Subject: Electronic pipette for 30 to 300 µL

Hello,

We supply clinical and research laboratories where people pipette for hours, and hand-driven pipettes tire their thumbs. We want a hand-held, single-channel electronic pipette: the user sets a volume on a display, and the instrument draws and dispenses it. We expect to sell 20,000 a year.

It should cover 30 to 300 µL in steps of 1 µL, within 1% at 300 µL and 4% at 30 µL, and blow out the last drop. One charge should last 1,000 full-volume transfers in an eight-hour day. The laboratories have 5 V, 0.5 A chargers with micro-USB plugs.

It must take our customers' 300 µL tips. These are 57 mm long, with a 5.2 mm mouth and a 6.8 mm collar. They need a cone 4.75 mm across at its end, widening by 0.07 mm per mm for 10 mm, that goes 7 mm in. People push tips on with 10 to 20 N. The thumb should need no more than 15 N to throw one off, and a 45 N shove must break nothing.

Left- and right-handed people share it. The index finger starts each stroke, and it falls anywhere up to 50° to either side of the handle's back. The handle should be at most 45 mm thick where the fingers close round it. With a tip on, the pipette may be 350 mm long; without one it may weigh 220 g.

The outside is wiped with 70% ethanol, and drops on the display or keys must not reach the electronics. Whatever aerosol from the sample can reach must come off without tools and stand 20 minutes in an autoclave at 121 °C.

We have a moulding shop, a toolroom and an assembly hall. Our suppliers do turning, grinding, pressing, die casting, springs, rubber, circuit boards, motors and batteries.

Kind regards

---

**1. What the brief turns into**

A tip is held by its wedge. With friction of 0.3 and a taper of 0.035 per side, one pushed on with 20 N holds 20 × 0.265 / 0.335 = 15.8 N. That sizes the ejector. The 45 N shove sizes its gear. The 121 °C rule splits the product in two, since cell, display and motor cannot go into an autoclave.

**2. Moving 300 µL in steps finer than 1 µL**

A stepper motor with an M3 × 0.5 lead screw as its shaft moves a piston. It makes 20 steps a turn, so each step is 0.025 mm.

- A 7 mm piston would give 0.96 µL a step, with nothing in hand.
- A 4 mm piston would need 23.9 mm for 300 µL and lengthen the whole drive.
- A 5 mm piston sweeps 19.6 µL/mm. It gives 0.49 µL a step and needs 15.3 mm.

The travel is 15.8 mm up from zero and 2.5 mm below it for blow-out, 359 µL in all.

The motor could stand beside the cylinder, but then a belt or gear pair would add play. In line, the pipette is about 308 mm long, so the brief allows it. A hollow slider runs up over the screw and saves length. A key stops it turning, and a flag on it marks zero in an optical sensor.

A spring presses the piston up against the slider with 4.1 to 6.7 N. The seal drags with an estimated 1.5 N, so thread and bearings always bear on the same side. The motor's 6 N mm gives 6 / (1.34 × 0.235) = 19 N through a greased screw, against 6.7 + 1.5 = 8.2 N.

**3. What goes into the autoclave**

If only the cone came off, the piston and its seal would stay behind in the aerosol's path. So cone, seal, spring, piston and ejector sleeve leave together. Their materials are PVDF, medical PP, stainless steel and FKM.

A screwed collar could hold this module, but it can be left half tight, which shifts zero. Instead four acetal fingers snap into a round groove, at any angle. A colour ring surrounds them during ejection, so a stuck tip cannot pull the module out. Drawn down 8.5 mm by hand, the ring frees them.

**4. Getting the tip off with a thumb**

A plain push rod would need 15.8 N for the tip alone, which is over the limit. A 2:1 lever with arms of 14 and 28 mm would not fit into the 27 mm of width in front of the drive.

A pinion between a fixed and a moving rack also halves travel and doubles force, and it fits in front of the drive. The thumb moves 14 mm and the sleeve 7 mm: 2 mm of gap, then 5 mm of push. With 3.0 N of springs and an assumed efficiency of 0.75, the thumb needs (15.8 + 3.0) / (2 × 0.75) = 12.5 N.

**5. A slim handle and a head that holds the cell**

1,000 transfers of 4.1 s at 1.5 W take 6.2 kJ, and the display takes 1.7 kJ in eight hours. A 950 mAh cell holds 3.7 × 0.95 × 3,600 = 12.7 kJ, which leaves room for ageing.

That cell is 30 mm wide and 6 mm thick. Even in a 45 mm handle with 2 mm walls, the space behind the sensor's screws is only 26 mm wide at the cell's back. So it lies in the head, under display and board, behind a lid. The handle then tapers from 39 to 26 mm. The head slopes at 30°.

**6. One trigger for either hand**

A fixed trigger reaching 50° both ways would be 36 mm wide round the neck and easily pressed by accident. Instead hook and trigger sit on a ring that turns 60° either way. A greased O-ring, squeezed 0.23 mm, holds the angle with an estimated 0.2 N m. The trigger is pressed towards the axis, so pressing it does not turn the ring.

**7. One spine for everything in line**

The chassis is one PA6-GF30 moulding with the module's socket below, the motor deck above, and the fixed rack and rails in front. Piston, slider and screw therefore line up in one piece, not across a shell seam. Three crush ribs in the socket take up the cone's play.

**8. Keeping drops out**

The window is bonded to its frame, and the frame to a ledge all round. The keys stand in a walled well, and the wall presses 0.25 mm into a silicone mat. A 1.1 mm lip overlaps the head's seam, and a collar closes round the charging socket.

**Making**

- Shells, lid, keys, window, display frame, trigger and its housing: moulded in PC-ABS, ABS and PC. Shells have 1.8 mm walls and are pulled square to the display, so the neck's screw holes are drilled afterwards.
- Grip and hook ring: moulded on cores, with tapered bores.
- Chassis: moulded front to back, with two slides for deck and socket.
- Ejector button, moving rack, pinion, arm, gear cover, latch, small rings: precision moulding, with 0.15 mm backlash in the teeth.
- Slider: moulded on two core pins, then tapped.
- Cone and sleeve: moulded on long cores, with the seal's seat and the taper in unparted steel.
- Piston: headed from wire, then ground and polished for the seal.
- Key mat moulded in liquid silicone; cell pad and lead guard die-cut; springs coiled; two circuit boards etched and populated.
- Bought: motor, display, cell, sensor, five dome switches, O-rings, screws.

**Assembly**

1. Lay the slider in the chassis, turn the motor's screw into it, then fit motor, sensor and lead guard.
2. Add arm, moving rack, pinion and spring, timing the teeth. Screw on the gear cover.
3. Screw on the rear shell. Pass the finished hook ring over the chassis and let it hang.
4. Build keys, mat, frame, window and board into the front shell, plug in the leads and screw it down.
5. Slide in the ejector button and screw it to the rack. The hook ring must hang low here, because it covers that screw.
6. Push up the grip with O-ring and latch, and fix it with two screws from below.
7. Fit cell and lid, click in the module, test for leaks and calibrate by weighing.

**Check against the brief**

- 30 to 300 µL in 1 µL steps, with blow-out: met, 0.49 µL a step. The 15.8 mm above zero sweep 310 µL; 300 µL need about 304, as some 1,000 µL of air stretch by 0.4% under the liquid's weight. Blow-out has another 49 µL.
- 1% and 4% accuracy: to be tested by weighing.
- Tip fit: the cone has the given sizes. Tips pushed on with 10 to 20 N should stop an estimated 0.3 to 0.5 mm short of the full 7 mm, so their seal is to be tested.
- Thumb force of 15 N: not yet shown over the whole pad. For tips pushed on with 20 N, the sum gives 12.5 N at the pad's middle. Towards its edge rail friction grows. On a pad reaching 18.4 mm to either side it would add about a third, some 17 N, so ours reaches 9.2 mm, with skirt and slot narrower still, and it adds a sixth: 12.5 × 7 / 6 = 14.6 N. That leaves the thumb less room and only 0.4 N in hand on an assumed efficiency, so it is to be tried with both hands and the force at the edge measured. If that tops 15 N, the rack's 50 mm plate and its rails must be made longer.
- 45 N shove: the pinion's teeth see about 36 MPa and its pin 20 MPa. The whole train is to be tested.
- 1,000 transfers a charge: 7.9 of 12.7 kJ by calculation, to be tested.
- Charger: the head has an opening for a micro-USB socket, but socket and charging circuit aren't in the model yet. With them in, charging from 5 V at no more than 0.5 A is to be tested.
- Either hand: met, 60° each way against 50°.
- Handle 45 mm: met, 39 mm. Length 350 mm: met, about 308 mm. Mass 220 g: met, 180 g.
- Autoclave: the module comes off without tools; its accuracy after repeated cycles is to be tested.
- Ethanol and drops: to be tested. The head has no IP rating.
- 20,000 a year: moulding and assembly times are still to be worked out.

Weak spots: a tip forced fully home may need an estimated 43 N of the thumb, far over 15 N. But that takes a push of nearly 80 N, where the brief names 10 to 20 N, so we accept it. The drive's margin depends on a greased screw, so an endurance run must show how long the grease lasts. The module needs a firm pull, about 45 N, which users should try before release.

design.py (build123d, millimetres) builds the pieces and their assembly, and ends with product, the parts list, where each made piece names the folder of its shop programs. Its other words: bodies: what moves as one, the first standing still; joins: how the copies of a body hold; joints: a tree, each at 0 in the pose drawn; holds_by: the pair that keeps a setting, or hand, or load; stops: copies that meet at the end of a range; couples: gears, screws, belts and cables; followers: pushed along until they touch; springs: their two ends; cables: drawn only; order: each copy with the way it comes from, and how far; show: about six seconds of the product at work; stands: false if it is held, hung or bolted down; prop: only held or worked on; planet: wheels on a carrier; pushed: stays until it is moved on; bends: pressed aside as the other moves; yearly: how many are made in a year; spec: the ratings, loads, sizes and flows of such a product. Part 1 of 2:

FILE: design.py
"""Electronic single-channel pipette, 30-300 uL. Heights are measured from the end of the tip."""
import math
from functools import cache

from build123d import *


WALL, DRAFT, PLAY = 1.8, 0.6, 0.2
LEAN = math.tan(math.radians(DRAFT))
PILOT_D, CLEAR_D, BOSS_D, SCREW_D, SUNK_D = 1.8, 2.4, 4.6, 2.2, 3.8  # thread-forming screws

# Tip and lower module
TIP_L, TIP_SEAT, TIP_BORE, CONE_D, TIP_TAPER = 57, 7, 5.2, 4.75, 0.07  # tip 200 on tip cone 200
CONE_END, SLEEVE_GAP, RELEASE = TIP_L - TIP_SEAT, 2, 8.5  # drawn down by RELEASE, the sleeve unlocks the module
SLEEVE_END = TIP_L + SLEEVE_GAP
FLANGE_Z, FLANGE_T, FLANGE_R = 135, 2, 6.9  # spring seat and stop of the sleeve
RING_Z, RING_R, BEAD_Z, BEAD_H = 144, 10, 145.5, 1.5
RING_SEAT, RING_TOP, RING_BORE = 151, 161, 7.5
SEAL_Z, SEAL_D, SEAL_CORD, SEAL_BORE, SUPPORT_TOP = 148, 4.8, 1.2, 7.1, 151.5  # greased and squeezed 12 %
COVER_Z, COVER_R, CATCH_H, CATCH_W, CONE_TOP = 199, 3.87, 2, 2.4, 206.5
SHOULDER_R, SOCKET_Z, SOCKET_R, STEADY_Z, BULKHEAD_T = 5.7, 168, 5.27, 195, 3
LATCH_END, BARB_Z, BARB_R, BARB_ANGLE, BARB_PRELOAD, LATCH_T, LATCH_R, LATCH_SLOT = 153, 155, 4.8, 78, 0.3, 1.5, 7, 4.2

# Drive: 19.6 uL a millimetre, 0.49 uL a full step
PISTON_D, PISTON_L, PISTON_Z, HEAD_D, HEAD_L = 5, 52.5, 130.2, 7.2, 1.5
BLOW_OUT, STROKE, OVERRUN = 2.5, 15.8, 0.5
SLIDER_Z, SLIDER_HALF, TUBE_R, NUT_Z, NUT_L, KEY_W = PISTON_Z + PISTON_L, 3.2, 2.8, 29, 6, 2.2
LEAD_D, LEAD_PITCH, LEAD_L = 3, 0.5, 30.5
MOTOR_D, MOTOR_L, MOTOR_PILOT, EAR_T = 20, 18, 8, 0.8
SENSOR_Z, SENSOR_T = SLIDER_Z + NUT_Z, 1.5  # the flag's lower edge marks zero

# Chassis
DECK, DECK_T, DECK_R = 239.2, 2.1, 16.35
WEB_FRONT, WEB_BACK, CHANNEL_BACK = -6.2, -4.2, 6.5
CHANNEL = [(7.7, SOCKET_Z - 1), (7.7, 177.5), (10.3, 182), (10.3, DECK - 1)]
GUARD_SIZE, GUARD_Z = (20.4, 21, 0.25), 225.5  # keeps the slack leads out of the channel
MOTOR_SCREWS, GRIP_SCREWS = [(-12.5, 0), (12.5, 0)], [(-8.5, 0), (8.5, 0)]
FRONT_SCREWS, REAR_SCREWS = [(-13.3, -5), (13.3, -5)], [(-11, 8.9), (11, 8.9)]
SENSOR_SCREWS, FOOT_DEPTH, LUG_H = [(-7.75, SENSOR_Z), (7.75, SENSOR_Z)], 4.6, 5
SPLINE_X, SPLINE_W = 15.2, 1.4  # two splines in the grip locate the deck

# Ejector: a pinion between two racks halves the travel and doubles the force
THUMB_TRAVEL, MODULE, TEETH, SHIFT, BACKLASH = 14, 0.9, 12, 0.35, 0.15
SLEEVE_TRAVEL, PITCH_R, PINION_Z, PIN_D = THUMB_TRAVEL / 2, MODULE * TEETH / 2, 215, 4.6
ARM_BACK, ARM_FRONT, GEAR_FRONT, ARM_RIGHT = -6.4, -9, -13.2, 2.4
RAIL_X, RAIL_END, RACK_BACK, RACK_END, WING_Z, HEM_Z = -4.8, 182.5, 8.8, 187, 232.7, 234.5
TONGUE_Z, TONGUE_HALF, BUTTON_SCREW = 229.5, 3.5, (0, -15.95, 234.6)
ARM_SPRING_Z, ARM_SPRING_D, ARM_SPRING_L = 190.5, 4, 15
ARM_SPRING_Y = ARM_FRONT - 0.1 - ARM_SPRING_D / 2
COVER_SCREWS, COVER_BACK, COVER_T = [(-7.15, 194.5), (-7.15, 201)], ARM_FRONT - PLAY, 1.2

# Grip, hook ring and trigger
GRIP_TOP, GRIP_TOP_R, GRIP_Z, GRIP_R, GRIP_LEAN, GRIP_CUT = 228.5, 19.3, 149, 13.1, -1.3, 15
GRIP_BORE, FLOOR_Z, FLOOR_T, SPIGOT_R = 16.5, SOCKET_Z - LATCH_T, 2, 17.5
FRICTION_Z, FRICTION_CORD, FRICTION_SQUEEZE = 230, 1.2, 0.23  # a soft, greased ring holds the hook with 0.2 N m
HOOK_TOP, SWING, LUG_ANGLE, LUG_Z, HOOK_TURN = DECK - 0.3, 60, 10, 232.8, -30
POST_BACK, POST_FACE, TRIGGER_Z, TRIGGER_TRAVEL = 23.1, 25.3, 249.2, 1.2
TRIGGER_SIZE, TRIGGER_SEAT, TRIGGER_FACE, TRIGGER_SPRING_L = (7, 8.5), 29, 35.4, 7.5
HOUSING_SCREWS = [(0, TRIGGER_Z - 7), (0, TRIGGER_Z + 7)]
TRIGGER_BOARD, WIRE_AT, PLUG_SLOT = (9.2, 9.4, 0.8), 3.55, (3.2, 9)  # the slot passes the leads' plug
SWITCH_W, SWITCH_H, STEM_D, CLICK, PUSHER_D = 5.2, 1.2, 2, 0.3, 3

# Neck and head. FACE has x across, y up the slope and z out of the display
NECK_R, COLLAR_TOP, CEILING, BAND_Y = 20.5, 244.5, 242.5, -3
RECESS_R, RECESS_ANGLE, SLOT_R, SLOT_ANGLE, PAD_W = 14.35, 54, 16.7, 26, -0.6
SLOPE = 30
FACE = Plane((0, 0, 278.5)).rotated((SLOPE, 0, 0))
CROWN_R, CROWN_AT, STERN_R, STERN_AT = 350, (0, 25, 1.1), 60, 1.5
SEAM_Y, SEAM_W, SEAM_BEND = 1.5, -3.2, 16
CHEEKS = [(15.9, -3.7), (20.3, 1.5), (23.2, 6.2), (25.4, 11.3), (26.7, 19), (27, 28), (26.5, 39), (24.8, 49), (22, 60)]  # from the chin, seen from above
CHEEKS_INSIDE = [(14.3, -2.6), (18.5, 2.2), (21.7, 7), (23.8, 11.9), (24.9, 19), (25.2, 28), (24.7, 39), (23, 49), (20.2, 60)]
TUB = [  # rear shell: rim y and z, half width, keel y and z, fullness
    (0, 232, 20.5, 20.5, 232, 2), (0, 244, 20.5, 20.5, 244, 2), (0, 255, 20.5, 20.5, 253, 2), (0, 265, 20.5, 20.5, 259, 2),
    (0.5, 273.5, 20.4, 20.8, 262.5, 2.1), (7, 281, 24.8, 24, 265.5, 2.8), (16, 286, 26.8, 29.5, 268.5, 3.3), (27, 292, 27.3, 38, 273.5, 3.7),
    (39, 299, 26.8, 49.5, 281, 3.8), (50, 305.5, 24.7, 60, 288, 3.8), (61, 312, 21.8, 70.5, 295, 3.8)]
LID_W, LID_V, LID_GAP, LID_TONGUE_W = -10.7, 35, 0.15, 12
LID_SCREWS, LID_SEAT = [(-18.8, 49.5), (18.8, 49.5)], LID_W - 1.6
LID_TONGUE = [(31, -21.1), (31.7, -21.35), (33.3, -21.3), (33.45, -22.8), (37, -21.6), (36, -20), (31, -20)]
WINDOW_EDGE, WINDOW_T = [(23.6, 12.5), (25, 29), (24.2, 44), (0, 48.5)], 1.2
LCD_SIZE, LCD_VIEW, LCD_V = (40, 30, 4), (36, 24.5), 29
SIDE_KEY = [(8.7, 9, 1.2), (15, 9.7, 12), (22, 8.3, 1), (18, 4.6, 6), (9.8, 2.4, 2)]  # corners and their radii
ROCKER = [(0, -11.7, 18), (6.7, -10.1, 1.4), (3, -0.8, 6), (7, 5.2, 2.6), (3.8, 9.1, 4.5)]
KEY_PROUD, KEY_AT, ROCKER_V, ROCKER_ARM, AXLE_D = 1, (14, 6.3), -1, 6.5, 2
BOARD_W, BOARD_T, SOCKET_SIZE, NOTCH_W = -6.7, 1.6, (8.4, 2.9), 10.6  # micro-USB B at the back
BOARD_EDGE = [(7, -13), (14.5, -5), (19, 3), (21.5, 9), (21.5, 45.5), (15, 45.5), (15, 55.6), (5.1, 57.5), (5.1, 60)]
BOARD_SCREWS, FLEX_SLOT = [(-11, -2), (11, -2), (-11, 52.5), (11, 52.5)], (0, 45)
PLUGS = {"motor": (0, -8), "sensor": (-4, -2), "trigger": (4, -2), "cell": (0, 50.5), "display": (0, 37.5)}  # under the board
SWITCHES = [(-KEY_AT[0], KEY_AT[1]), KEY_AT, (0, ROCKER_V + ROCKER_ARM), (0, ROCKER_V - ROCKER_ARM)]
KEY_WELL = [(5.5, -13), (7.9, -11), (11.5, -2.4), (20, 2.9), (21.9, 6.7), (23.4, 12.2)]  # a wall round the keys, sealed by the mat
MAT_T, MAT_SKIN, MAT_SQUEEZE = 2.2, 0.5, 0.25  # 30 Shore A
LIP = [(23.3, 11.5), (24.3, 16.5), (25, 25), (25, 35), (24.4, 45), (23.1, 53.4), (21.7, 55), (16, 57.05), (8, 58.75), (2, 59.25)]
LIP_H, LEDGE_W = 1.1, -2.3  # the lip enters the rear shell; the display frame is bonded all round on the ledge
UNDERSIDE, STEM_W, AXLE_W = BOARD_W - BOARD_T, BOARD_W + SWITCH_H + CLICK, BOARD_W + MAT_T + AXLE_D / 2
CELL_SIZE, CELL_V, CELL_W, PAD_SIZE = (30, 48, 6), 28, -17.8, (13, 10, 5)

BASE = (Align.CENTER, Align.CENTER, Align.MIN)
TOP = (Align.CENTER, Align.CENTER, Align.MAX)
DOWN, UPWARD, FRONT, REAR = [0, 0, -1], [0, 0, 1], [0, -1, 0], [0, 1, 0]


def both_sides(half):
    """A symmetric outline from its right half."""
    return [*half, *[(-x, *rest) for x, *rest in reversed(half) if x]]


def front_plane(y):
    """Seen from the front at this y; its normal points to the front."""
    return Plane.XZ.offset(-y)


def turned(*profile):
    with BuildPart() as part:
        with BuildSketch(Plane.XZ):
            Polygon(*profile, align=None)
        revolve(axis=Axis.Z)
    return part.part


def front_wedge(half_angle):
    corner = Vector(0, -25).rotate(Axis.Z, half_angle)
    return Polygon(*both_sides([(0, 0), (corner.X, corner.Y), (corner.X, -25)])[::-1], align=None, mode=Mode.PRIVATE)


def sector(inner, outer, low, high, middle, half_angle):
    with BuildPart() as part:
        with BuildSketch(Plane.XZ.rotated((0, 0, middle - half_angle))):
            with Locations((inner, low)):
                Rectangle(outer - inner, high - low, align=Align.MIN)
        revolve(axis=Axis.Z, revolution_arc=2 * half_angle)
    return part.part


# ---------------------------------------------------------------- lower module
def make_tip():
    """Socket to the sizes of tip 200."""
    mouth, collar_z, rib_z = TIP_BORE / 2, TIP_L - 8, 40.5
    with BuildPart() as tip:
        add(turned((0.25, 0), (0.5, 0), (1.65, 15), (2.3, rib_z), (2.85, collar_z), (3.25, collar_z), (3.4, TIP_L),
                   (mouth, TIP_L), (mouth - 5 * TIP_TAPER, TIP_L - 10), (1.9, rib_z), (1.25, 15)))
        with Locations((0, 0, rib_z)), PolarLocations(2.7, 6):
            Box(0.8, 0.6, collar_z - rib_z, align=BASE)
    return tip.part


CONE_BORE = [(1.45, CONE_END), (1.2, 72), (1.7, PISTON_Z - BLOW_OUT - OVERRUN), (2.62, PISTON_Z - BLOW_OUT - OVERRUN), (2.8, SEAL_Z),
             (SEAL_BORE / 2, SEAL_Z), (SEAL_BORE / 2, SEAL_Z + 2.5), (4.04, CONE_TOP)]


def socket_r(z):
    return SOCKET_R - (z - SOCKET_Z) * math.tan(math.radians(0.5))


def on_ramp(r, spread=0):
    """A point of the barbs' holding face, with the latch's fingers spread by so much."""
    return r, BARB_Z + (r - BARB_R - spread) / math.tan(math.radians(BARB_ANGLE))


def make_tip_cone():
    """Its end has the sizes of tip cone 200. Its long spigot and the groove for the latch are round, so it goes in at any angle."""
    end, seat, step, band = CONE_D / 2, FLANGE_Z + FLANGE_T, RING_SEAT - RELEASE, STEADY_Z + BULKHEAD_T
    spigot = [(socket_r(min(z, band)) - PLAY / 2, z) for z in (CONE_TOP - 1, band, SOCKET_Z)]
    groove = [on_ramp(SHOULDER_R, BARB_PRELOAD), on_ramp(BARB_R, BARB_PRELOAD), (BARB_R, BARB_Z - 0.6), (SHOULDER_R, LATCH_END - 0.1)]
    with BuildPart() as cone:
        add(turned(*CONE_BORE, (4.55, CONE_TOP), *spigot, (SHOULDER_R, SOCKET_Z), *groove, (SHOULDER_R, step), (6.2, step), (6.2, seat),
                   (FLANGE_R, seat), (FLANGE_R, FLANGE_Z), (4.3, FLANGE_Z), (4, 126), (3.27, 119), (end + 5 * TIP_TAPER, CONE_END + 10), (end, CONE_END)))
        with Locations((0, 0, COVER_Z + CATCH_H)):
            Box(CATCH_W + 2 * PLAY, 12, CATCH_H, align=TOP, mode=Mode.SUBTRACT)  # square holes
    return cone.part


def make_ejector_sleeve():
    top, neck = BEAD_Z + BEAD_H, (8.5, BEAD_Z - 0.5)
    with BuildPart() as sleeve:
        with BuildSketch(Plane.XZ):
            with BuildLine():
                Spline((4.1, 118), (4.5, 121.5), (5.8, 126), (7.3, 131), (8.15, 137), neck, tangents=((0.02, 1), (0.02, 1)))
                Polyline(neck, (8.95, BEAD_Z - 0.05), (8.95, BEAD_Z + 0.5), (8.5, top), (7.3, top), (7.05, FLANGE_Z), (5.95, FLANGE_Z),
                         (5.9, 131), (3.7, 122), (3.45, 118), (2.9, SLEEVE_END), (3.7, SLEEVE_END), (4.1, 118))
            make_face()
        revolve(axis=Axis.Z)
    return sleeve.part


def make_colour_ring():
    """Its bore keeps the latch's fingers shut through the whole ejector stroke."""
    groove, floor = BEAD_Z + BEAD_H + 0.05, RING_SEAT + 1.5
    with BuildPart() as ring:
        add(turned((8.9, RING_Z), (RING_R, RING_Z), (RING_R - 0.16, RING_TOP), (RING_BORE + 0.08, RING_TOP), (RING_BORE, floor),
                   (SHOULDER_R + 0.1, floor), (SHOULDER_R + 0.1, RING_SEAT), (8.1, RING_SEAT), (8.2, groove), (9, groove),
                   (9, BEAD_Z), (8.6, BEAD_Z - 0.4), (8.6, BEAD_Z - 0.7)))
        fillet(ring.edges().filter_by(GeomType.CIRCLE).sort_by(SortBy.RADIUS)[-1], 0.5)
    return ring.part


LATCH_BORE = [(BARB_R, BARB_Z), on_ramp(SHOULDER_R + 0.1), (SHOULDER_R + 0.21, SOCKET_Z)]


def make_module_latch():
    # Four fingers, drawn unspread; their barbs are too steep to slip under the seal spring's thrust; unlocked, they let go at 45 N
    with BuildPart() as latch:
        add(turned((0, LATCH_END), (LATCH_R - 0.12, LATCH_END), (LATCH_R, FLOOR_Z), (0, FLOOR_Z)))
        with BuildSketch(Plane.XY.offset(FLOOR_Z)):
            Rectangle(LATCH_SLOT, 20)
            Rectangle(20, LATCH_SLOT)
        extrude(amount=LATCH_END - FLOOR_Z, taper=-DRAFT, mode=Mode.SUBTRACT)
        with BuildSketch(Plane.XY.offset(FLOOR_Z)):
            Circle(LATCH_R + PLAY)
            SlotCenterToCenter(2 * GRIP_SCREWS[1][0], BOSS_D + 1)
            with Locations(*GRIP_SCREWS):
                Circle(CLEAR_D / 2, mode=Mode.SUBTRACT)
        extrude(amount=LATCH_T)
        add(turned((0, LATCH_END), (SHOULDER_R + 0.1, LATCH_END), (BARB_R, BARB_Z - 0.3), *LATCH_BORE, (0, SOCKET_Z)), mode=Mode.SUBTRACT)
    return latch.part


def make_support_ring():
    # Its conical face presses the O-ring on seat and piston
    inner, outer = PISTON_D / 2 + 0.1, SEAL_BORE / 2 - 0.08
    return turned((inner, 0), (outer, 0), (outer, -2.5), (inner, -2))


def cover_slots():
    with BuildPart() as slots:
        with BuildSketch(), GridLocations(CATCH_W + 1.1, 0, 2, 1):
            Rectangle(1.1, 10)
        extrude(amount=CONE_TOP - COVER_Z - 1.2, taper=DRAFT)
    return slots.part


def make_cover_ring():
    # Keeps the piston in the module; its two arms are pressed in through the square holes to reach the seal
    height, inner = CONE_TOP - COVER_Z, TUBE_R + 0.15
    with BuildPart() as ring:
        with BuildSketch(Plane.YZ):
            Polygon(*both_sides([(3.6, 0), (4.4, CATCH_H - 0.5), (4.4, CATCH_H)]), align=None)
        extrude(amount=CATCH_W / 2, both=True)
        Cylinder(4.35, CATCH_H, align=BASE, mode=Mode.INTERSECT)
        add(turned((0, 0), (COVER_R, 0), (COVER_R + 0.03, CATCH_H), (COVER_R - 0.02, height), (0, height)))
        add(turned((0, 0), (inner, 0), (inner + 0.07, height - 0.8), (inner + 0.4, height), (0, height)), mode=Mode.SUBTRACT)
        add(cover_slots(), mode=Mode.SUBTRACT)
    return ring.part


GROUND_L = PISTON_L - 4
PISTON = [(PISTON_D / 2 - 0.4, 0), (PISTON_D / 2, 1), (PISTON_D / 2, GROUND_L), (PISTON_D / 2 + 0.1, GROUND_L), (PISTON_D / 2 + 0.1, PISTON_L - HEAD_L),
          (HEAD_D / 2, PISTON_L - HEAD_L), (HEAD_D / 2, PISTON_L), (1.85, PISTON_L), (1.2, PISTON_L + 1.2)]


def make_piston():
    # The seal spring holds its head against the slider with 4 to 7 N, more than the seal drags, so no play of the drive is ever crossed
    return turned((0, 0), *PISTON, (0, PISTON[-1][1]))


# ---------------------------------------------------------------- drive
TUBE_BORE = [(0, 0), (LEAD_D / 2 + 0.42, 0), (LEAD_D / 2 + 0.15, NUT_Z)]


def make_slider():
    """From the piston's head: a tube round the lead screw, and the nut with key and flag. It is black, to stop the sensor's light."""
    with BuildPart() as slider:
        add(turned((0, 0), (TUBE_R - 0.25, 0), (TUBE_R, 0.8), (TUBE_R, NUT_Z), (SLIDER_HALF, NUT_Z), (SLIDER_HALF, NUT_Z + NUT_L), (0, NUT_Z + NUT_L)))
        for width, reach in ((KEY_W, 0.3 + WEB_FRONT), (1.2, CHANNEL_BACK - 0.7)):
            with BuildSketch(Plane.XZ), Locations((0, NUT_Z + NUT_L / 2)):
                Rectangle(width, NUT_L)
            extrude(amount=-reach)
        add(turned(*TUBE_BORE, (LEAD_D / 2, NUT_Z), (LEAD_D / 2, NUT_Z + NUT_L), (0, NUT_Z + NUT_L)), mode=Mode.SUBTRACT)
    return slider.part


def make_motor():
    with BuildPart() as motor:
        with BuildSketch():
            SlotCenterToCenter(2 * MOTOR_SCREWS[1][0], 5)
            with Locations(*MOTOR_SCREWS):
                Circle(CLEAR_D / 2, mode=Mode.SUBTRACT)
        extrude(amount=EAR_T)
        Cylinder(MOTOR_D / 2, MOTOR_L, align=BASE)
        Cylinder(MOTOR_PILOT / 2, 1.3, align=TOP)
        with Locations((0, MOTOR_D / 2, MOTOR_L / 2)):
            Box(8, 4, 6)  # terminal block
        Cylinder(LEAD_D / 2 + 0.02, 2 * MOTOR_L - 2, mode=Mode.SUBTRACT)
    return motor.part


def make_motor_shaft():
    """The greased lead screw is the motor's own shaft; the motor's ball bearings take its thrust."""
    return turned((0, -LEAD_L), (LEAD_D / 2 - 0.4, -LEAD_L), (LEAD_D / 2, 0.4 - LEAD_L), (LEAD_D / 2, MOTOR_L - 1.1), (0, MOTOR_L - 1.1))


def make_home_sensor():
    with BuildPart() as sensor:
        with BuildSketch():
            SlotCenterToCenter(2 * SENSOR_SCREWS[1][0], BOSS_D)
            with Locations(*[(x, 0) for x, _ in SENSOR_SCREWS]):
                Circle(CLEAR_D / 2, mode=Mode.SUBTRACT)
        extrude(amount=-SENSOR_T)
        with GridLocations(4.6, 0, 2, 1):
            Box(2.6, 4, 3.2, align=BASE)
    return sensor.part


def rack(side, low, high, back):
    """A rack left (-1) or right (1) of the pinion, with a gap level with its centre; its corner is rounded off to clear skirt and grip."""
    pitch, datum = math.pi * MODULE, PITCH_R + SHIFT * MODULE
    tip, root = datum - MODULE, datum + 1.25 * MODULE
    half = lambda x: pitch / 4 - BACKLASH / 4 + (x - datum) * math.tan(math.radians(20))
    middles = [z for k in range(-4, 4) if low < (z := PINION_Z + (k + 0.5) * pitch) < high]
    teeth = [(x, z + way * half(x)) for z in middles for x, way in ((root, -1), (tip, -1), (tip, 1), (root, 1))]
    with BuildPart() as part:
        with BuildSketch(front_plane(back)):
            Polygon(*[(side * x, z) for x, z in [(RACK_BACK, high), (RACK_BACK, low), (root, low), *teeth, (root, high)]][::-side], align=None)
        extrude(amount=back - GEAR_FRONT)
        Cylinder(RECESS_R, DECK, align=BASE, mode=Mode.INTERSECT)
    return part.part


def socket_bore():
    """Three crush ribs take up the spigot's play."""
    top = CONE_TOP + 0.5
    with BuildPart() as bore:
        add(turned((0, SOCKET_Z), (SOCKET_R, SOCKET_Z), (socket_r(top), top), (0, top)), rotation=(0, 0, 90))
        with Locations((0, 0, SOCKET_Z - 1)), PolarLocations(SOCKET_R - PLAY / 2 + 0.61, 3, 90):
            Cylinder(0.6, top - SOCKET_Z + 2, align=BASE, rotation=(0, -0.5, 0), mode=Mode.SUBTRACT)
    return bore.part


def make_chassis():
    """An open channel: module socket below, motor deck above, fixed rack and ejector guides in front."""
    under, rail_front, rack_foot, landing = DECK - DECK_T, ARM_FRONT + PLAY, PINION_Z - 11.2, WING_Z - THUMB_TRAVEL
    with BuildPart() as chassis:
        with BuildSketch(Plane.YZ):
            Polygon(*both_sides([(0, under), (18, under + 18 * LEAN), (18, DECK)]), align=None)
        extrude(amount=DECK_R, both=True)
        Cylinder(DECK_R, DECK, align=BASE, mode=Mode.INTERSECT)
        with BuildSketch(Plane.XY.offset(DECK)):
            Polygon(*both_sides([(0, -14.2), (5, -13.3), (10, -10), (11.5, -8.3), (18, -8.3), (18, -18)]), align=None)  # room for the skirt
            Polygon(*both_sides([(3.5, 10.5), (4.5, 18)]), align=None)  # way for the leads
            with GridLocations(2 * SPLINE_X + 2, 0, 2, 1):
                Rectangle(2.1, SPLINE_W + 0.1)
        extrude(amount=DECK_T, dir=(0, 0, -1), mode=Mode.SUBTRACT)
        for reach in (WEB_FRONT, CHANNEL_BACK):
            with BuildSketch(Plane.XZ):
                Polygon(*both_sides(CHANNEL), align=None)
            extrude(amount=-reach, taper=DRAFT)
        split(bisect_by=Plane.XY.offset(SOCKET_Z))
        with BuildSketch(front_plane(18)):
            Polygon(*both_sides([(6.2, SOCKET_Z + BULKHEAD_T), (6.2, 178), (8.7, 182.5), (8.7, under + 0.3)]), align=None)
            with Locations((0, STEADY_Z + BULKHEAD_T / 2)):
                Rectangle(20, BULKHEAD_T - 2 * PLAY, mode=Mode.SUBTRACT)
        extrude(amount=18 - WEB_BACK, taper=DRAFT, mode=Mode.SUBTRACT)
        with BuildSketch(Plane.XY.offset(SOCKET_Z + 1)):  # the socket's tube
            Polygon(*both_sides([(6.5, WEB_BACK - 1), (6.4, 2.7), (2.7, 6.4)]), align=None)
        extrude(amount=STEADY_Z - SOCKET_Z)
        with BuildSketch(front_plane(CHANNEL_BACK)), Locations(*SENSOR_SCREWS):
            Circle(BOSS_D / 2)
        extrude(amount=CHANNEL_BACK - WEB_BACK, taper=-DRAFT)
        with Locations(*[(x, y, SOCKET_Z) for x, y in GRIP_SCREWS]):
            Cylinder(BOSS_D / 2, 8.5, align=BASE)
        with Locations(*[(x, y, DECK) for x, y in MOTOR_SCREWS]):
            Cylinder(BOSS_D / 2, 7.8, align=TOP)
        with BuildSketch(front_plane(WEB_FRONT)):  # rails for the rack and the arm
            with Locations((RAIL_X - 0.6, RAIL_END), (RACK_BACK + 0.7, RAIL_END)):
                Rectangle(1.2, under + 1 - RAIL_END, align=(Align.CENTER, Align.MIN))
            with Locations((RAIL_X, rack_foot)):
                Rectangle(RACK_BACK + RAIL_X, landing - rack_foot, align=(Align.MAX, Align.MIN))
        extrude(amount=WEB_FRONT - rail_front)
        add(rack(-1, rack_foot, landing, rail_front))
        with Locations(front_plane(WEB_FRONT)), Locations(*COVER_SCREWS):
            Cylinder(BOSS_D / 2, WEB_FRONT - COVER_BACK, align=BASE)
        with BuildSketch(front_plane(WEB_BACK)), Locations((0, SLIDER_Z + NUT_Z + NUT_L + STROKE)):
            Rectangle(KEY_W + PLAY, NUT_L + BLOW_OUT + STROKE, align=(Align.CENTER, Align.MAX))
        extrude(amount=WEB_BACK - WEB_FRONT, mode=Mode.SUBTRACT)
        add(socket_bore(), mode=Mode.SUBTRACT)
        with Locations(front_plane(COVER_BACK)), Locations(*COVER_SCREWS):
            Hole(PILOT_D / 2, WEB_BACK - COVER_BACK)
        with Locations(Plane.XY.offset(DECK)):
            Hole((MOTOR_PILOT + PLAY) / 2, DECK_T)
            with Locations(*MOTOR_SCREWS):
                Hole(PILOT_D / 2, 6.6)
            with Locations(*FRONT_SCREWS, *REAR_SCREWS):
                Hole(CLEAR_D / 2, DECK_T)
        with Locations(*[(x, y, SOCKET_Z) for x, y in GRIP_SCREWS]):
            Hole(PILOT_D / 2, 7)
        with Locations(front_plane(CHANNEL_BACK)), Locations(*SENSOR_SCREWS):
            Hole(PILOT_D / 2, 8)
    return chassis.part


# ---------------------------------------------------------------- ejector
def make_pinion():  # involute teeth, 20 degrees, greased
    base, root, tip = PITCH_R * math.cos(math.radians(20)), PITCH_R + (SHIFT - 1.25) * MODULE, PITCH_R + (SHIFT + 1) * MODULE
    involute = lambda r: math.degrees(math.sqrt((r / base) ** 2 - 1) - math.acos(base / r))
    thicker = math.degrees((SHIFT * MODULE * math.tan(math.radians(20)) - BACKLASH / 4) / PITCH_R)
    half = lambda r: 90 / TEETH + thicker + involute(PITCH_R) - involute(max(r, base))
    at = lambda r, way: Vector(r, 0).rotate(Axis.Z, way * half(r))
    with BuildSketch() as tooth:
        with BuildLine():
            for way in (1, -1):
                ThreePointArc(at(base, way), at(PITCH_R + SHIFT * MODULE, way), at(tip, way))
            Polyline(at(base, 1), at(root - 0.2, 1), at(root - 0.2, -1), at(base, -1))
            Line(at(tip, 1), at(tip, -1))
        make_face()
    with BuildPart() as pinion:
        with BuildSketch():
            Circle(root)
            with PolarLocations(0, TEETH):
                add(tooth.sketch)
            fillet(vertices().sort_by_distance((0, 0, 0))[:2 * TEETH], 0.3 * MODULE)
            Circle(PIN_D / 2 + 0.12, mode=Mode.SUBTRACT)
        extrude(amount=ARM_FRONT - GEAR_FRONT - PLAY)
    return pinion.part


def make_ejector_arm():
    # Carries the pinion, rests on its spring by a lug and pushes the colour ring
    with BuildPart() as arm:
        with BuildSketch(front_plane(ARM_BACK)), Locations((RAIL_X + 0.1, RING_TOP)):
            Rectangle(ARM_RIGHT - RAIL_X - 0.1, PINION_Z + 3 - RING_TOP, align=Align.MIN)
        extrude(amount=ARM_BACK - ARM_FRONT)
        with Locations((0, 0, SOCKET_Z + SLEEVE_TRAVEL + 0.5)):
            Cylinder(LATCH_R + 0.5, 20, align=TOP, mode=Mode.SUBTRACT)  # the foot passes the latch
        with Locations(front_plane(ARM_FRONT)):
            with Locations((0, ARM_SPRING_Z + ARM_SPRING_L + 1)):
                Box(ARM_SPRING_D - PLAY, 2, ARM_SPRING_D, align=BASE)
            with Locations((0, PINION_Z)):
                Cylinder(PIN_D / 2, ARM_FRONT - GEAR_FRONT, align=BASE)
    return arm.part


def make_moving_rack():
    # A plate 50 long that runs between the rails; the button is screwed to its wing and stands on two ledges
    top, left, fork, leg = DECK - DECK_T + 0.05, RAIL_X + 0.1, PINION_Z + SLEEVE_TRAVEL + 3.5, ARM_RIGHT + PLAY
    with BuildPart() as ledges:
        with BuildSketch(front_plane(ARM_FRONT)), Locations((0, (WING_Z + HEM_Z) / 2)):
            Rectangle(2 * RACK_BACK, HEM_Z - WING_Z)
            Rectangle(2 * TONGUE_HALF + PLAY, 5, mode=Mode.SUBTRACT)
        extrude(amount=8)
        Cylinder(GRIP_BORE - 0.25, DECK, align=BASE, mode=Mode.INTERSECT)  # they slide on the grip's bore
    with BuildPart() as part:
        with BuildSketch(front_plane(ARM_FRONT)):
            Polygon(*both_sides([(1.2, TONGUE_Z), (1.5, WING_Z), (RACK_BACK, WING_Z), (RACK_BACK, HEM_Z + 1.2)]), align=None)
            with Locations((0, BUTTON_SCREW[2])):
                Circle(BOSS_D / 2)
        extrude(amount=8)
        add(skirt_cone(0), mode=Mode.INTERSECT)
        add([ledges.part, rack(1, PINION_Z - 2.5, WING_Z, ARM_FRONT)])
        with BuildSketch(front_plane(ARM_BACK)):
            Polygon((leg, RACK_END), (RACK_BACK, RACK_END), (RACK_BACK, top), (left, top), (left, fork), (leg, fork), align=None)
        extrude(amount=ARM_BACK - ARM_FRONT)
        with Locations(front_plane(ARM_FRONT)), Locations((0, BUTTON_SCREW[2])):
            Hole(PILOT_D / 2)
    return part.part


def make_gear_cover():
    # Keeps rack and arm on the chassis; its tunnel seats and guides the arm's spring, and its roof runs on over the pinion
    low, side, roof = ARM_SPRING_Z - 1.5, ARM_SPRING_D / 2 + 0.15, GEAR_FRONT - 0.1
    with BuildPart() as cover:
        with BuildSketch(Plane.XY.offset(low)):
            Polygon(*both_sides([(side + 0.2, roof - 1.1), (side + 1.15, roof), (side + 1.25, COVER_BACK)]), align=None)
        extrude(amount=PINION_Z - low)
        with BuildSketch(front_plane(COVER_BACK)):
            Polygon((-9.4, low), (RACK_BACK, low), (RACK_BACK, 198), (0, 198), (-5.6, 203.6), (-9.4, 203.6), align=None)
            with Locations(*COVER_SCREWS):
                Circle(CLEAR_D / 2, mode=Mode.SUBTRACT)
        extrude(amount=COVER_T)
        with BuildSketch(Plane.XY.offset(ARM_SPRING_Z)):
            Polygon(*both_sides([(side, roof), (side + 0.05, COVER_BACK)]), align=None)
        extrude(amount=30, mode=Mode.SUBTRACT)
        with Locations((0, roof, PINION_Z - SLEEVE_TRAVEL - 7)):
            Box(2 * side + 2.6, 5, 20, align=(Align.CENTER, Align.MIN, Align.MIN), mode=Mode.SUBTRACT)  # room for the pinion
    return cover.part


SKIRT_TOP, PAD_UNDER = 276, Plane((0, -24.6, 261.9)).rotated((23, 0, 0))


def skirt_cone(wall):
    return turned((0, TONGUE_Z), (RECESS_R + PLAY + wall, TONGUE_Z), (RECESS_R + PLAY + wall + 0.6, SKIRT_TOP), (0, SKIRT_TOP))


def make_ejector_button():
    """A thumb pad round the chin, on a skirt that slides through the collar; its tongue is screwed to the rack, whose rails guide both."""
    foot, top = TONGUE_Z, SKIRT_TOP
    with BuildPart() as pad:
        with BuildSketch(Plane.XY.offset(top - 16)) as plan:
            with BuildLine():
                ThreePointArc((-9.2, -22.1), (0, -24.6), (9.2, -22.1))  # narrow, so that a thumb at its edge hardly jams the rack
                Polyline((9.2, -22.1), (9.2, -5), (-9.2, -5), (-9.2, -22.1))
            make_face()
            fillet(plan.vertices(), 2)
        extrude(amount=18)
        split(bisect_by=FACE.offset(PAD_W), keep=Keep.BOTTOM)
        fillet(pad.faces().sort_by(Axis.Z)[-1].edges(), 0.9)
        split(bisect_by=PAD_UNDER)
    with BuildPart() as button:
        with BuildSketch(Plane.XY.offset(foot)):
            add(front_wedge(SLOT_ANGLE - 2))  # narrowed by its draft
        extrude(amount=top - foot, taper=-0.8)
        add(skirt_cone(1.5), mode=Mode.INTERSECT)
        split(bisect_by=FACE.offset(PAD_W - 1), keep=Keep.BOTTOM)
        with BuildSketch(Plane.XZ):
            Polygon((TONGUE_HALF - 0.3, foot), (15, foot), (15, HEM_Z), (TONGUE_HALF, HEM_Z), align=None)
            mirror(about=Plane.YZ)
        extrude(amount=20, mode=Mode.SUBTRACT)
        add(pad.part)
        add(skirt_cone(0), mode=Mode.SUBTRACT)
        with BuildSketch(Plane.XY.offset(top)), Locations((0, -0.4)):
            add(cheek_outline())
        extrude(amount=-15, mode=Mode.SUBTRACT)
        with Locations(front_plane(BUTTON_SCREW[1] + 0.2)), Locations((0, BUTTON_SCREW[2])):
            CounterSinkHole(CLEAR_D / 2, SUNK_D / 2, 3, 90)
    return button.part


# ---------------------------------------------------------------- grip and trigger
def grip_section(z, inset):
    share = (z - GRIP_Z) / (GRIP_TOP - GRIP_Z)
    return Pos(0, GRIP_LEAN * (1 - share), z) * Circle(GRIP_R + (GRIP_TOP_R - GRIP_R) * share - inset, mode=Mode.PRIVATE)


def make_grip():
    top, bore_z = HOOK_TOP - 0.1, 214
    outside = [grip_section(z, 0) for z in (GRIP_Z - 5, GRIP_TOP)]
    inside = [grip_section(FLOOR_Z, 2), Pos(0, 0, bore_z) * Face(Wire.make_circle(GRIP_BORE - 0.2)), Pos(0, 0, top) * Face(Wire.make_circle(GRIP_BORE + 0.1))]
    with BuildPart() as room:
        loft(inside, ruled=True)
        with BuildSketch(Plane.XY.offset(top - 0.5)) as splines, GridLocations(2 * SPLINE_X + 3, 0, 2, 1):
            Rectangle(3, SPLINE_W)
        extrude(amount=-50, taper=-0.5, mode=Mode.SUBTRACT)
        extrude(splines.sketch, 0.5, taper=30, mode=Mode.SUBTRACT)
    with BuildPart() as grip:
        loft(outside)
        split(bisect_by=Plane((0, 0, GRIP_Z - 1)).rotated((-GRIP_CUT, 0, 0)))
        fillet(grip.faces().sort_by(Axis.Z)[0].edges(), 0.6)
        add(turned((0, GRIP_TOP), (18.36, GRIP_TOP), (18.33, FRICTION_Z), (SPIGOT_R + 0.01, FRICTION_Z), (SPIGOT_R - 0.12, top), (0, top)))
        add(room.part, mode=Mode.SUBTRACT)
        with BuildSketch(Plane.XY.offset(LUG_Z - 0.3)):  # cut-out for the hook's lug
            add(front_wedge(SWING + LUG_ANGLE), rotation=180)
        extrude(amount=8, taper=-1, mode=Mode.SUBTRACT)
        with Locations((0, GRIP_LEAN + 0.2, FLOOR_Z - FLOOR_T)):
            Cone(11.5, 11.2, 22, align=TOP, mode=Mode.SUBTRACT)
        with BuildSketch(Plane.XY.offset(FLOOR_Z)):
            Circle(LATCH_R + PLAY)
            with Locations(*GRIP_SCREWS):
                Rectangle(5, LATCH_SLOT - 2 * PLAY, mode=Mode.SUBTRACT)  # tabs between the latch's fingers
            with Locations((RAIL_X - 0.1, ARM_FRONT - PLAY)):
                Rectangle(ARM_RIGHT - RAIL_X + 0.3, 6, align=Align.MIN)
            with Locations(*GRIP_SCREWS):
                Circle(CLEAR_D / 2)
        extrude(amount=-FLOOR_T, mode=Mode.SUBTRACT)
    return grip.part


def lead_way():
    # Takes the trigger's leads under the neck; a slit in the lug grips them and lets them out below the screw heads
    with BuildPart() as way:
        with Locations((0, 21, HOOK_TOP)):
            Box(8, 3.6, 2.8, align=TOP)
        with BuildSketch(Plane.YZ):
            Polygon((16, HOOK_TOP), (16, LUG_Z), (18.4, LUG_Z), (20.2, HOOK_TOP - 2.8), (20.2, HOOK_TOP), align=None)
        extrude(amount=0.6, both=True)
    return way.part


def make_hook_ring():
    """The finger hook points along +y; the post on it carries the trigger's board and housing."""
    foot, bore, step = GRIP_TOP + PLAY, SPIGOT_R + FRICTION_CORD - FRICTION_SQUEEZE, FRICTION_Z + 1.5 * FRICTION_CORD
    with BuildPart() as ring:
        with BuildSketch(Plane.YZ):
            with BuildLine():
                Polyline((17, 231.3), (17, HOOK_TOP), (32, HOOK_TOP))
                ThreePointArc((32, HOOK_TOP), (38, 236.2), (42, 229.8))
                ThreePointArc((42, 229.8), (41.5, 228.7), (40.3, 229))
                Spline((40.3, 229), (36, 234.6), (31, 236.5), (24, 235.2), (17, 231.3))
            make_face()
        extrude(amount=10, both=True)
        with BuildSketch(Plane.XY.offset(GRIP_TOP - 1)) as plan:
            Polygon(*both_sides([(6.3, 42.5), (9.2, 16)])[::-1], align=None)
            fillet(plan.vertices().group_by(Axis.Y)[-1], 5)
        extrude(amount=13, dir=(0, 0, 1), mode=Mode.INTERSECT)
        add(turned((0, foot), (19.6, foot), (NECK_R - 0.1, HOOK_TOP), (0, HOOK_TOP)))
        add(turned((0, foot), (bore + 0.3, foot), (bore + 0.03, foot + 0.6), (bore - 0.01, step), (SPIGOT_R + 0.2, step), (SPIGOT_R + 0.08, HOOK_TOP),
                   (0, HOOK_TOP)), mode=Mode.SUBTRACT)
        add(sector(GRIP_BORE + 0.1, 18, LUG_Z, HOOK_TOP, 90, LUG_ANGLE))
        with BuildSketch(Plane.XY.offset(HOOK_TOP)):  # post
            Polygon(*both_sides([(5.8, POST_FACE + 0.3), (6.2, 21.2), (4.4, 21.2), (4.2, POST_BACK)])[::-1], align=None)
        extrude(amount=19.6, taper=DRAFT)
        with Locations((0, POST_FACE, HOOK_TOP)):
            Box(14, 2, 21, align=(Align.CENTER, Align.MIN, Align.MIN), mode=Mode.SUBTRACT)
        add(lead_way(), mode=Mode.SUBTRACT)
        with Locations(front_plane(POST_FACE)):
            with Locations((0, TRIGGER_Z)):
                Box(TRIGGER_BOARD[0] + PLAY, TRIGGER_BOARD[1] + PLAY, TRIGGER_BOARD[2], align=BASE, mode=Mode.SUBTRACT)
                Box(*PLUG_SLOT, 3, align=BASE, mode=Mode.SUBTRACT)
            with Locations(*HOUSING_SCREWS):
                Hole(CLEAR_D / 2, 3)
    return ring.part


def housing_body(inset):
    with BuildPart() as body:
        with BuildSketch(Plane.YZ) as side:
            Polygon((15, 235), (37.6 - inset, 235), (33.7 - inset, 248.5), (32.4 - inset, 260.3 - inset), (15, 262.3 - inset), align=None)
            fillet(side.vertices().sort_by(Axis.Y)[-2], 5.5 - inset)
            fillet(side.vertices().sort_by_distance((33.7, 248.5))[0], 30)
        extrude(amount=10, both=True)
        with BuildSketch(Plane.XY.offset(230)):
            Polygon(*both_sides([(9.2 - inset, 14), (7 - inset, 40)]), align=None)
        extrude(amount=40, mode=Mode.INTERSECT)
        fillet([e for e in body.edges() if abs(e.center().X) > 3 and e.center().Y > 16 and e.center().Z > 236], 4.5 - inset)
    return body.part


HOUSING_FOOT = Plane((0, 19, HOOK_TOP + 0.15)).rotated((DRAFT, 0, 0))


def make_trigger_housing():
    with BuildPart() as room:
        add(housing_body(1.5))
        with BuildSketch(front_plane(POST_FACE)), Locations(*HOUSING_SCREWS):
            Circle(BOSS_D / 2 - 0.1)
        extrude(amount=-12, taper=-DRAFT, mode=Mode.SUBTRACT)
        with Locations(front_plane(TRIGGER_SEAT)), Locations((0, TRIGGER_Z)):
            Box(16, 5, 6, align=TOP, mode=Mode.SUBTRACT)
        with BuildSketch(front_plane(POST_FACE + SWITCH_H)), Locations((0, TRIGGER_Z)):  # guides above and below the trigger
            Rectangle(2, 12)
        extrude(amount=-10, taper=-DRAFT, mode=Mode.SUBTRACT)
    with BuildPart() as housing:
        add(housing_body(0))
        split(bisect_by=HOUSING_FOOT)
        Cylinder(NECK_R + 1, 270, align=BASE, mode=Mode.SUBTRACT)
        add(room.part, mode=Mode.SUBTRACT)
        with BuildSketch(front_plane(TRIGGER_FACE)), Locations((0, TRIGGER_Z)):
            RectangleRounded(TRIGGER_SIZE[0] + 0.1, TRIGGER_SIZE[1] + 0.1, 3.05)
        extrude(amount=TRIGGER_FACE - POST_FACE - SWITCH_H, taper=-0.5, mode=Mode.SUBTRACT)
        with Locations(front_plane(POST_FACE)), Locations(*HOUSING_SCREWS):
            Hole(PILOT_D / 2, 5.2)
    return housing.part


def make_trigger():
    """Along z from its two ears; the pusher inside it carries the spring."""
    floor = POST_FACE + SWITCH_H - TRIGGER_SEAT
    with BuildPart() as trigger:
        with BuildSketch(Plane.XY.offset(TRIGGER_FACE - TRIGGER_SEAT)):
            RectangleRounded(TRIGGER_SIZE[0] - 0.15, TRIGGER_SIZE[1] - 0.15, 3 - 0.075)
        with BuildSketch():
            RectangleRounded(*TRIGGER_SIZE, 3)
        loft(ruled=True)
        fillet(trigger.edges().group_by(Axis.Z)[-1], 1.6)
        with BuildSketch():
            RectangleRounded(*TRIGGER_SIZE, 3)
            RectangleRounded(TRIGGER_SIZE[0] + 3, 4, 0.8)
        extrude(amount=-1.2)
        seat, end = floor + TRIGGER_SPRING_L, floor + TRIGGER_TRAVEL
        add(turned((0, -1.2), (2.55, -1.2), (2.5, seat), (0, seat)), mode=Mode.SUBTRACT)
        add(turned((0, end), (PUSHER_D / 2 - 0.1, end), (PUSHER_D / 2, seat), (0, seat)))
    return trigger.part


def make_trigger_board():
    with BuildPart() as board:
        with BuildSketch():
            RectangleRounded(*TRIGGER_BOARD[:2], 0.8)
        extrude(amount=TRIGGER_BOARD[2])
    return board.part


def make_switch():
    with BuildPart() as switch:
        Box(SWITCH_W, SWITCH_W, SWITCH_H, align=BASE)
        with Locations((0, 0, 0.3)):
            Cylinder(STEM_D / 2 + 0.03, SWITCH_H, align=BASE, mode=Mode.SUBTRACT)
    return switch.part


def make_switch_stem():
    with BuildPart() as stem, Locations((0, 0, SWITCH_H + CLICK)):
        Cylinder(STEM_D / 2, SWITCH_H - 0.3, align=TOP)
    return stem.part


# ---------------------------------------------------------------- head
def crown(depth):
    """All that lies deeper than this under the domed face, in FACE."""
    with BuildPart() as dome, Locations(Vector(CROWN_AT) - Vector(0, 0, CROWN_R)):
        Sphere(CROWN_R - depth, rotation=(0, 90, 0))
    return dome.part


def stern(inset, lean):
    """Rounds off the far end of the head; it leans in under the seam by lean."""
    with BuildPart() as part, Locations(FACE):
        with Locations((0, STERN_AT, SEAM_W + STERN_R * math.tan(math.radians(lean)))):
            Sphere(STERN_R / math.cos(math.radians(lean)) - inset, rotation=(0, 0, -90))
    return part.part


def behind_seam(shift=0):
    """The side of the seam on which the rear shell lies."""
    bend = FACE.origin.Z + (SEAM_W - shift) / math.cos(math.radians(SLOPE)) + (SEAM_Y + shift) * math.tan(math.radians(SLOPE))
    far = (SEAM_Y + shift + 100, bend + 100 * math.tan(math.radians(SLOPE)))
    with BuildPart() as part:
        with BuildSketch(Plane.YZ) as side:
            Polygon((SEAM_Y + shift, 200), (far[0], 200), far, (SEAM_Y + shift, bend), align=None)
            fillet(side.vertices().sort_by(Axis.Y)[-2], SEAM_BEND - shift)
        extrude(amount=60, both=True)
    return part.part


def is_sphere(face):
    return face.geom_type == GeomType.SPHERE


def stern_edges(part):
    """Where the stern meets the flowing sides."""
    sides = [edge for face in part.faces() if face.geom_type in (GeomType.BSPLINE, GeomType.EXTRUSION) for edge in face.edges()]
    return [edge for edge in part.faces().filter_by(is_sphere).edges() if edge in sides]


def cheek_outline(inset=0):
    """The front shell from above: a round chin that widens to the display."""
    corner = Vector(0, inset - RECESS_R).rotate(Axis.Z, RECESS_ANGLE)
    with BuildSketch() as outline:
        with BuildLine():
            side = Spline(corner, *(CHEEKS_INSIDE if inset else CHEEKS), tangents=((-corner.Y, corner.X), (-0.3, 1)))
            other = mirror(about=Plane.YZ).edge()
            ThreePointArc(corner, (0, inset - RECESS_R), other @ 0)
            Line(side @ 1, other @ 1)
        make_face()
    return outline.sketch


@cache
def cheek_body(inset):
    with BuildPart() as body:
        with BuildSketch(Plane.XY.offset(DECK - inset)):
            add(cheek_outline(inset))
        extrude(amount=80)
        add(behind_seam(3 + inset), mode=Mode.SUBTRACT)
        split(bisect_by=FACE.offset(2), keep=Keep.BOTTOM)
        add(stern(inset, -4), mode=Mode.INTERSECT)
        fillet(stern_edges(body.part), 5 - inset)
        add(FACE * crown(inset), mode=Mode.INTERSECT)
        if not inset:
            fillet(body.faces().filter_by(is_sphere).sort_by(SortBy.AREA)[-1].edges(), 1.3)
    return body.part


def tub_section(y, z, half, keel_y, keel_z, full, inset):
    rim, down = Vector(0, y, z), Vector(0, keel_y - y, keel_z - z)
    points = []
    for k in range(17):
        c, s = math.cos(k * math.pi / 16), math.sin(k * math.pi / 16)
        reach = (abs(c) ** full + s ** full) ** (-1 / full)
        lean = 1 - 0.035 * (full - 2) * reach * s
        points.append(rim + Vector((half - inset) * reach * c * lean, 0, 0) + down * (1 - inset / down.length) * reach * s)
    return Wire([Edge.make_spline(points, parameters=list(range(17))), Edge.make_line(points[-1], points[0])])


@cache
def tub_body(inset):
    rows = TUB
    for _ in range(2):  # cutting the corners between rows keeps the loft from bulging
        rows = [[u + (v - u) * share for u, v in zip(a, b)] for a, b in zip(rows, rows[1:]) for share in (0.25, 0.75)]
    with BuildPart() as body:
        add(Solid.make_loft([tub_section(*row, inset) for row in rows]))
        add(behind_seam(-0.3 - inset / 6), mode=Mode.INTERSECT)
        add(stern(inset, 12), mode=Mode.INTERSECT)
        fillet(stern_edges(body.part), 5 - inset)
    return body.part


def lid_zone(gap):
    with BuildPart() as zone:
        with BuildSketch(Plane.YZ) as side:
            Polygon((LID_V - 4 + gap, -30), (80, -30), (80, LID_W), (LID_V + 2 + gap, LID_W), align=None)
            fillet(side.vertices().group_by(Axis.Y)[-1].sort_by(Axis.X)[0], 9)
        extrude(amount=40, both=True)
    return FACE * zone.part


def window_outline(grow):
    low, side, high, apex = (Vector(point) + Vector(way) * grow for point, way in zip(WINDOW_EDGE, ((0.9, -1), (1, 0), (0.9, 0.9), (0, 1))))
    with BuildSketch() as outline:
        with BuildLine():
            ThreePointArc(low, side, high)
            ThreePointArc(*[(-point.X, point.Y) for point in (low, side, high)])
            ThreePointArc(high, apex, (-high.X, high.Y))
            Line(low, (-low.X, low.Y))
        make_face()
        fillet(outline.vertices(), 0.8 + grow)
    return outline.sketch


def key_outline(corners, grow):
    with BuildSketch() as outline:
        with BuildLine():
            FilletPolyline(*[c[:2] for c in corners], radius=[c[2] for c in corners], close=True)
        make_face()
        if grow:
            offset(amount=grow)
    return outline.sketch


def side_key_outline(side, grow):
    return key_outline([(side * x, v, radius) for x, v, radius in SIDE_KEY], grow)


def rocker_outline(grow):
    return key_outline(both_sides(ROCKER), grow)


def inset_outline(half, inset):
    with BuildSketch() as outline:
        Polygon(*both_sides(half), align=None)
        if inset:
            offset(amount=-inset, kind=Kind.INTERSECTION)
    return outline.sketch


def front_openings():
    with BuildPart() as holes:
        with BuildSketch(FACE.offset(3)):
            add([side_key_outline(-1, PLAY), side_key_outline(1, PLAY), rocker_outline(0.3)])
            with Locations((0, LCD_V)):
                Rectangle(LCD_SIZE[0] + 2 * PLAY, LCD_SIZE[1] + 2 * PLAY)
        extrude(amount=-6.4)
        with BuildSketch(FACE.offset(LEDGE_W)):
            add(window_outline(0.1))
        extrude(amount=5)
    return holes.part

def socket_notch():
    with BuildPart() as notch, Locations(FACE):
        with Locations((0, STERN_AT + STERN_R, SEAM_W)):
            Box(NOTCH_W, 10, SEAM_W - UNDERSIDE + 0.1, align=TOP)
        with Locations((0, BOARD_EDGE[-1][1] - 3, UNDERSIDE)), GridLocations(7, 0, 2, 1):  # for the socket's two legs and their solder
            Box(1.6, 4, 1.3, align=TOP)
            Box(1.6, 9, 0.55, align=TOP)
    return notch.part


def front_walls():
    # Under the face: the window's ledge, the keys' well, the lip along the seam, and a collar that shuts the notch round the socket
    with BuildPart() as above:
        with BuildSketch(FACE.offset(SEAM_W)):
            add(inset_outline(LIP, -0.8))
            add(inset_outline(LIP, 1), mode=Mode.SUBTRACT)
            add(window_outline(1.1))
            for side in (-1, 1):
                with Locations((side * 22.6, 8.5)):
                    Rectangle(1.4, 7, rotation=-17 * side)
        extrude(amount=4)
    with BuildPart() as tongues:  # along the neck's seam
        with BuildSketch(Plane.XY.offset(COLLAR_TOP)), Locations((0, SEAM_Y)), GridLocations(35.8, 0, 2, 1):
            Trapezoid(1.1, 2 * LIP_H, 88)
        extrude(amount=21)
        split(bisect_by=Plane((0, SEAM_Y, 263)).rotated((SLOPE - 92, 0, 0)), keep=Keep.BOTTOM)
    with BuildPart() as walls:
        with BuildSketch(FACE.offset(SEAM_W)):
            add(inset_outline(LIP, 0))
            add(inset_outline(LIP, 1), mode=Mode.SUBTRACT)
        extrude(amount=-LIP_H)
        with BuildSketch(FACE.offset(BOARD_W)), Locations((0, STERN_AT + STERN_R)):
            Rectangle(NOTCH_W - 0.3, 6)
        extrude(amount=SEAM_W - BOARD_W, taper=-1)
        with Locations(FACE.offset(BOARD_W)), Locations((0, STERN_AT + STERN_R)):
            Box(SOCKET_SIZE[0], 10, SOCKET_SIZE[1], align=BASE, mode=Mode.SUBTRACT)
        add(stern(0.05, 12), mode=Mode.INTERSECT)
        rim = FACE.offset(BOARD_W + MAT_T - MAT_SQUEEZE)
        extrude(rim * inset_outline(KEY_WELL, 0), 5, taper=-DRAFT)
        extrude(rim * inset_outline(KEY_WELL, 0.9), 5, taper=DRAFT, mode=Mode.SUBTRACT)
        add(above.part)
        add(FACE * crown(WALL - 0.3), mode=Mode.INTERSECT)
        add(tongues.part)
    return walls.part


def make_front_shell():
    with BuildPart() as collar:
        with BuildSketch(Plane.YZ) as side:
            Polygon((-22, DECK), (10, DECK), (10, 282.5), (BAND_Y, 272), (BAND_Y, COLLAR_TOP), (-22, COLLAR_TOP), align=None)
            fillet(side.vertices().sort_by_distance((BAND_Y, COLLAR_TOP))[0], 2)
            fillet(side.vertices().sort_by_distance((BAND_Y, 272))[0], 17)
        extrude(amount=22, both=True)
        Cylinder(NECK_R, 290, align=BASE, rotation=(0, 0, 90), mode=Mode.INTERSECT)
        fillet([e for e in collar.edges() if e.bounding_box().min.Z > DECK + 1 and e.bounding_box().min.Y < 9], 1)
    steep = Vector(DOWN).rotate(Axis.X, SLOPE + 2)  # the collar is cored square to the display, with draft
    with BuildPart() as wedge:
        with BuildSketch(Plane.XY.offset(COLLAR_TOP)):
            add(front_wedge(SLOT_ANGLE))
        extrude(amount=8, dir=steep)
    with BuildPart() as feet:
        with BuildSketch(Plane.XY.offset(DECK)) as soles, Locations(*FRONT_SCREWS):
            Circle(BOSS_D / 2)
        extrude(amount=10)
        split(bisect_by=Plane((0, -2.6, CEILING + 0.3)).rotated((-SLOPE - 32, 0, 0)), keep=Keep.BOTTOM)
        extrude(soles.sketch, 5, dir=-steep)
        add(wedge.part, mode=Mode.SUBTRACT)
    with BuildPart() as room:
        add(cheek_body(WALL))
        with Locations((0, 0, CEILING)):
            Cylinder(NECK_R - WALL, 5, align=TOP, rotation=(0, 0, 90))
        add(sector(RECESS_R, SLOT_R, CEILING, COLLAR_TOP, -90, 90) & wedge.part)  # slot for the skirt
        add(feet.part, mode=Mode.SUBTRACT)
    with BuildPart() as shell:
        add(cheek_body(0))
        add(collar.part)
        add(behind_seam(), mode=Mode.SUBTRACT)
        add(room.part, mode=Mode.SUBTRACT)
        with Locations(*[(x, y, DECK) for x, y in FRONT_SCREWS]):
            Hole(PILOT_D / 2, FOOT_DEPTH)
        add(front_walls())
        add(front_openings(), mode=Mode.SUBTRACT)
        for places, depth in ((BOARD_SCREWS, BOARD_W), (LID_SCREWS, LID_W + WALL)):  # bosses
            with BuildSketch(FACE.offset(depth)), Locations(*places):
                Circle(BOSS_D / 2)
            extrude(amount=-1.1 - depth, taper=-1)
            with BuildSketch(FACE.offset(depth)), Locations(*places):
                Circle(PILOT_D / 2 + 0.04)
            extrude(amount=-1.2 - depth, taper=DRAFT, mode=Mode.SUBTRACT)
        forks, fork_end = [(-5.9, ROCKER_V), (5.9, ROCKER_V)], FACE.offset(AXLE_W - AXLE_D / 2 + 0.1)  # for the rocker
        with BuildSketch(fork_end), Locations(*forks):
            Rectangle(1.5, 4.8)
        extrude(amount=3.3, taper=-DRAFT)
        with Locations(fork_end), Locations(*forks):
            Box(2, AXLE_D + PLAY, AXLE_D - 0.05, align=BASE, mode=Mode.SUBTRACT)
    return shell.part
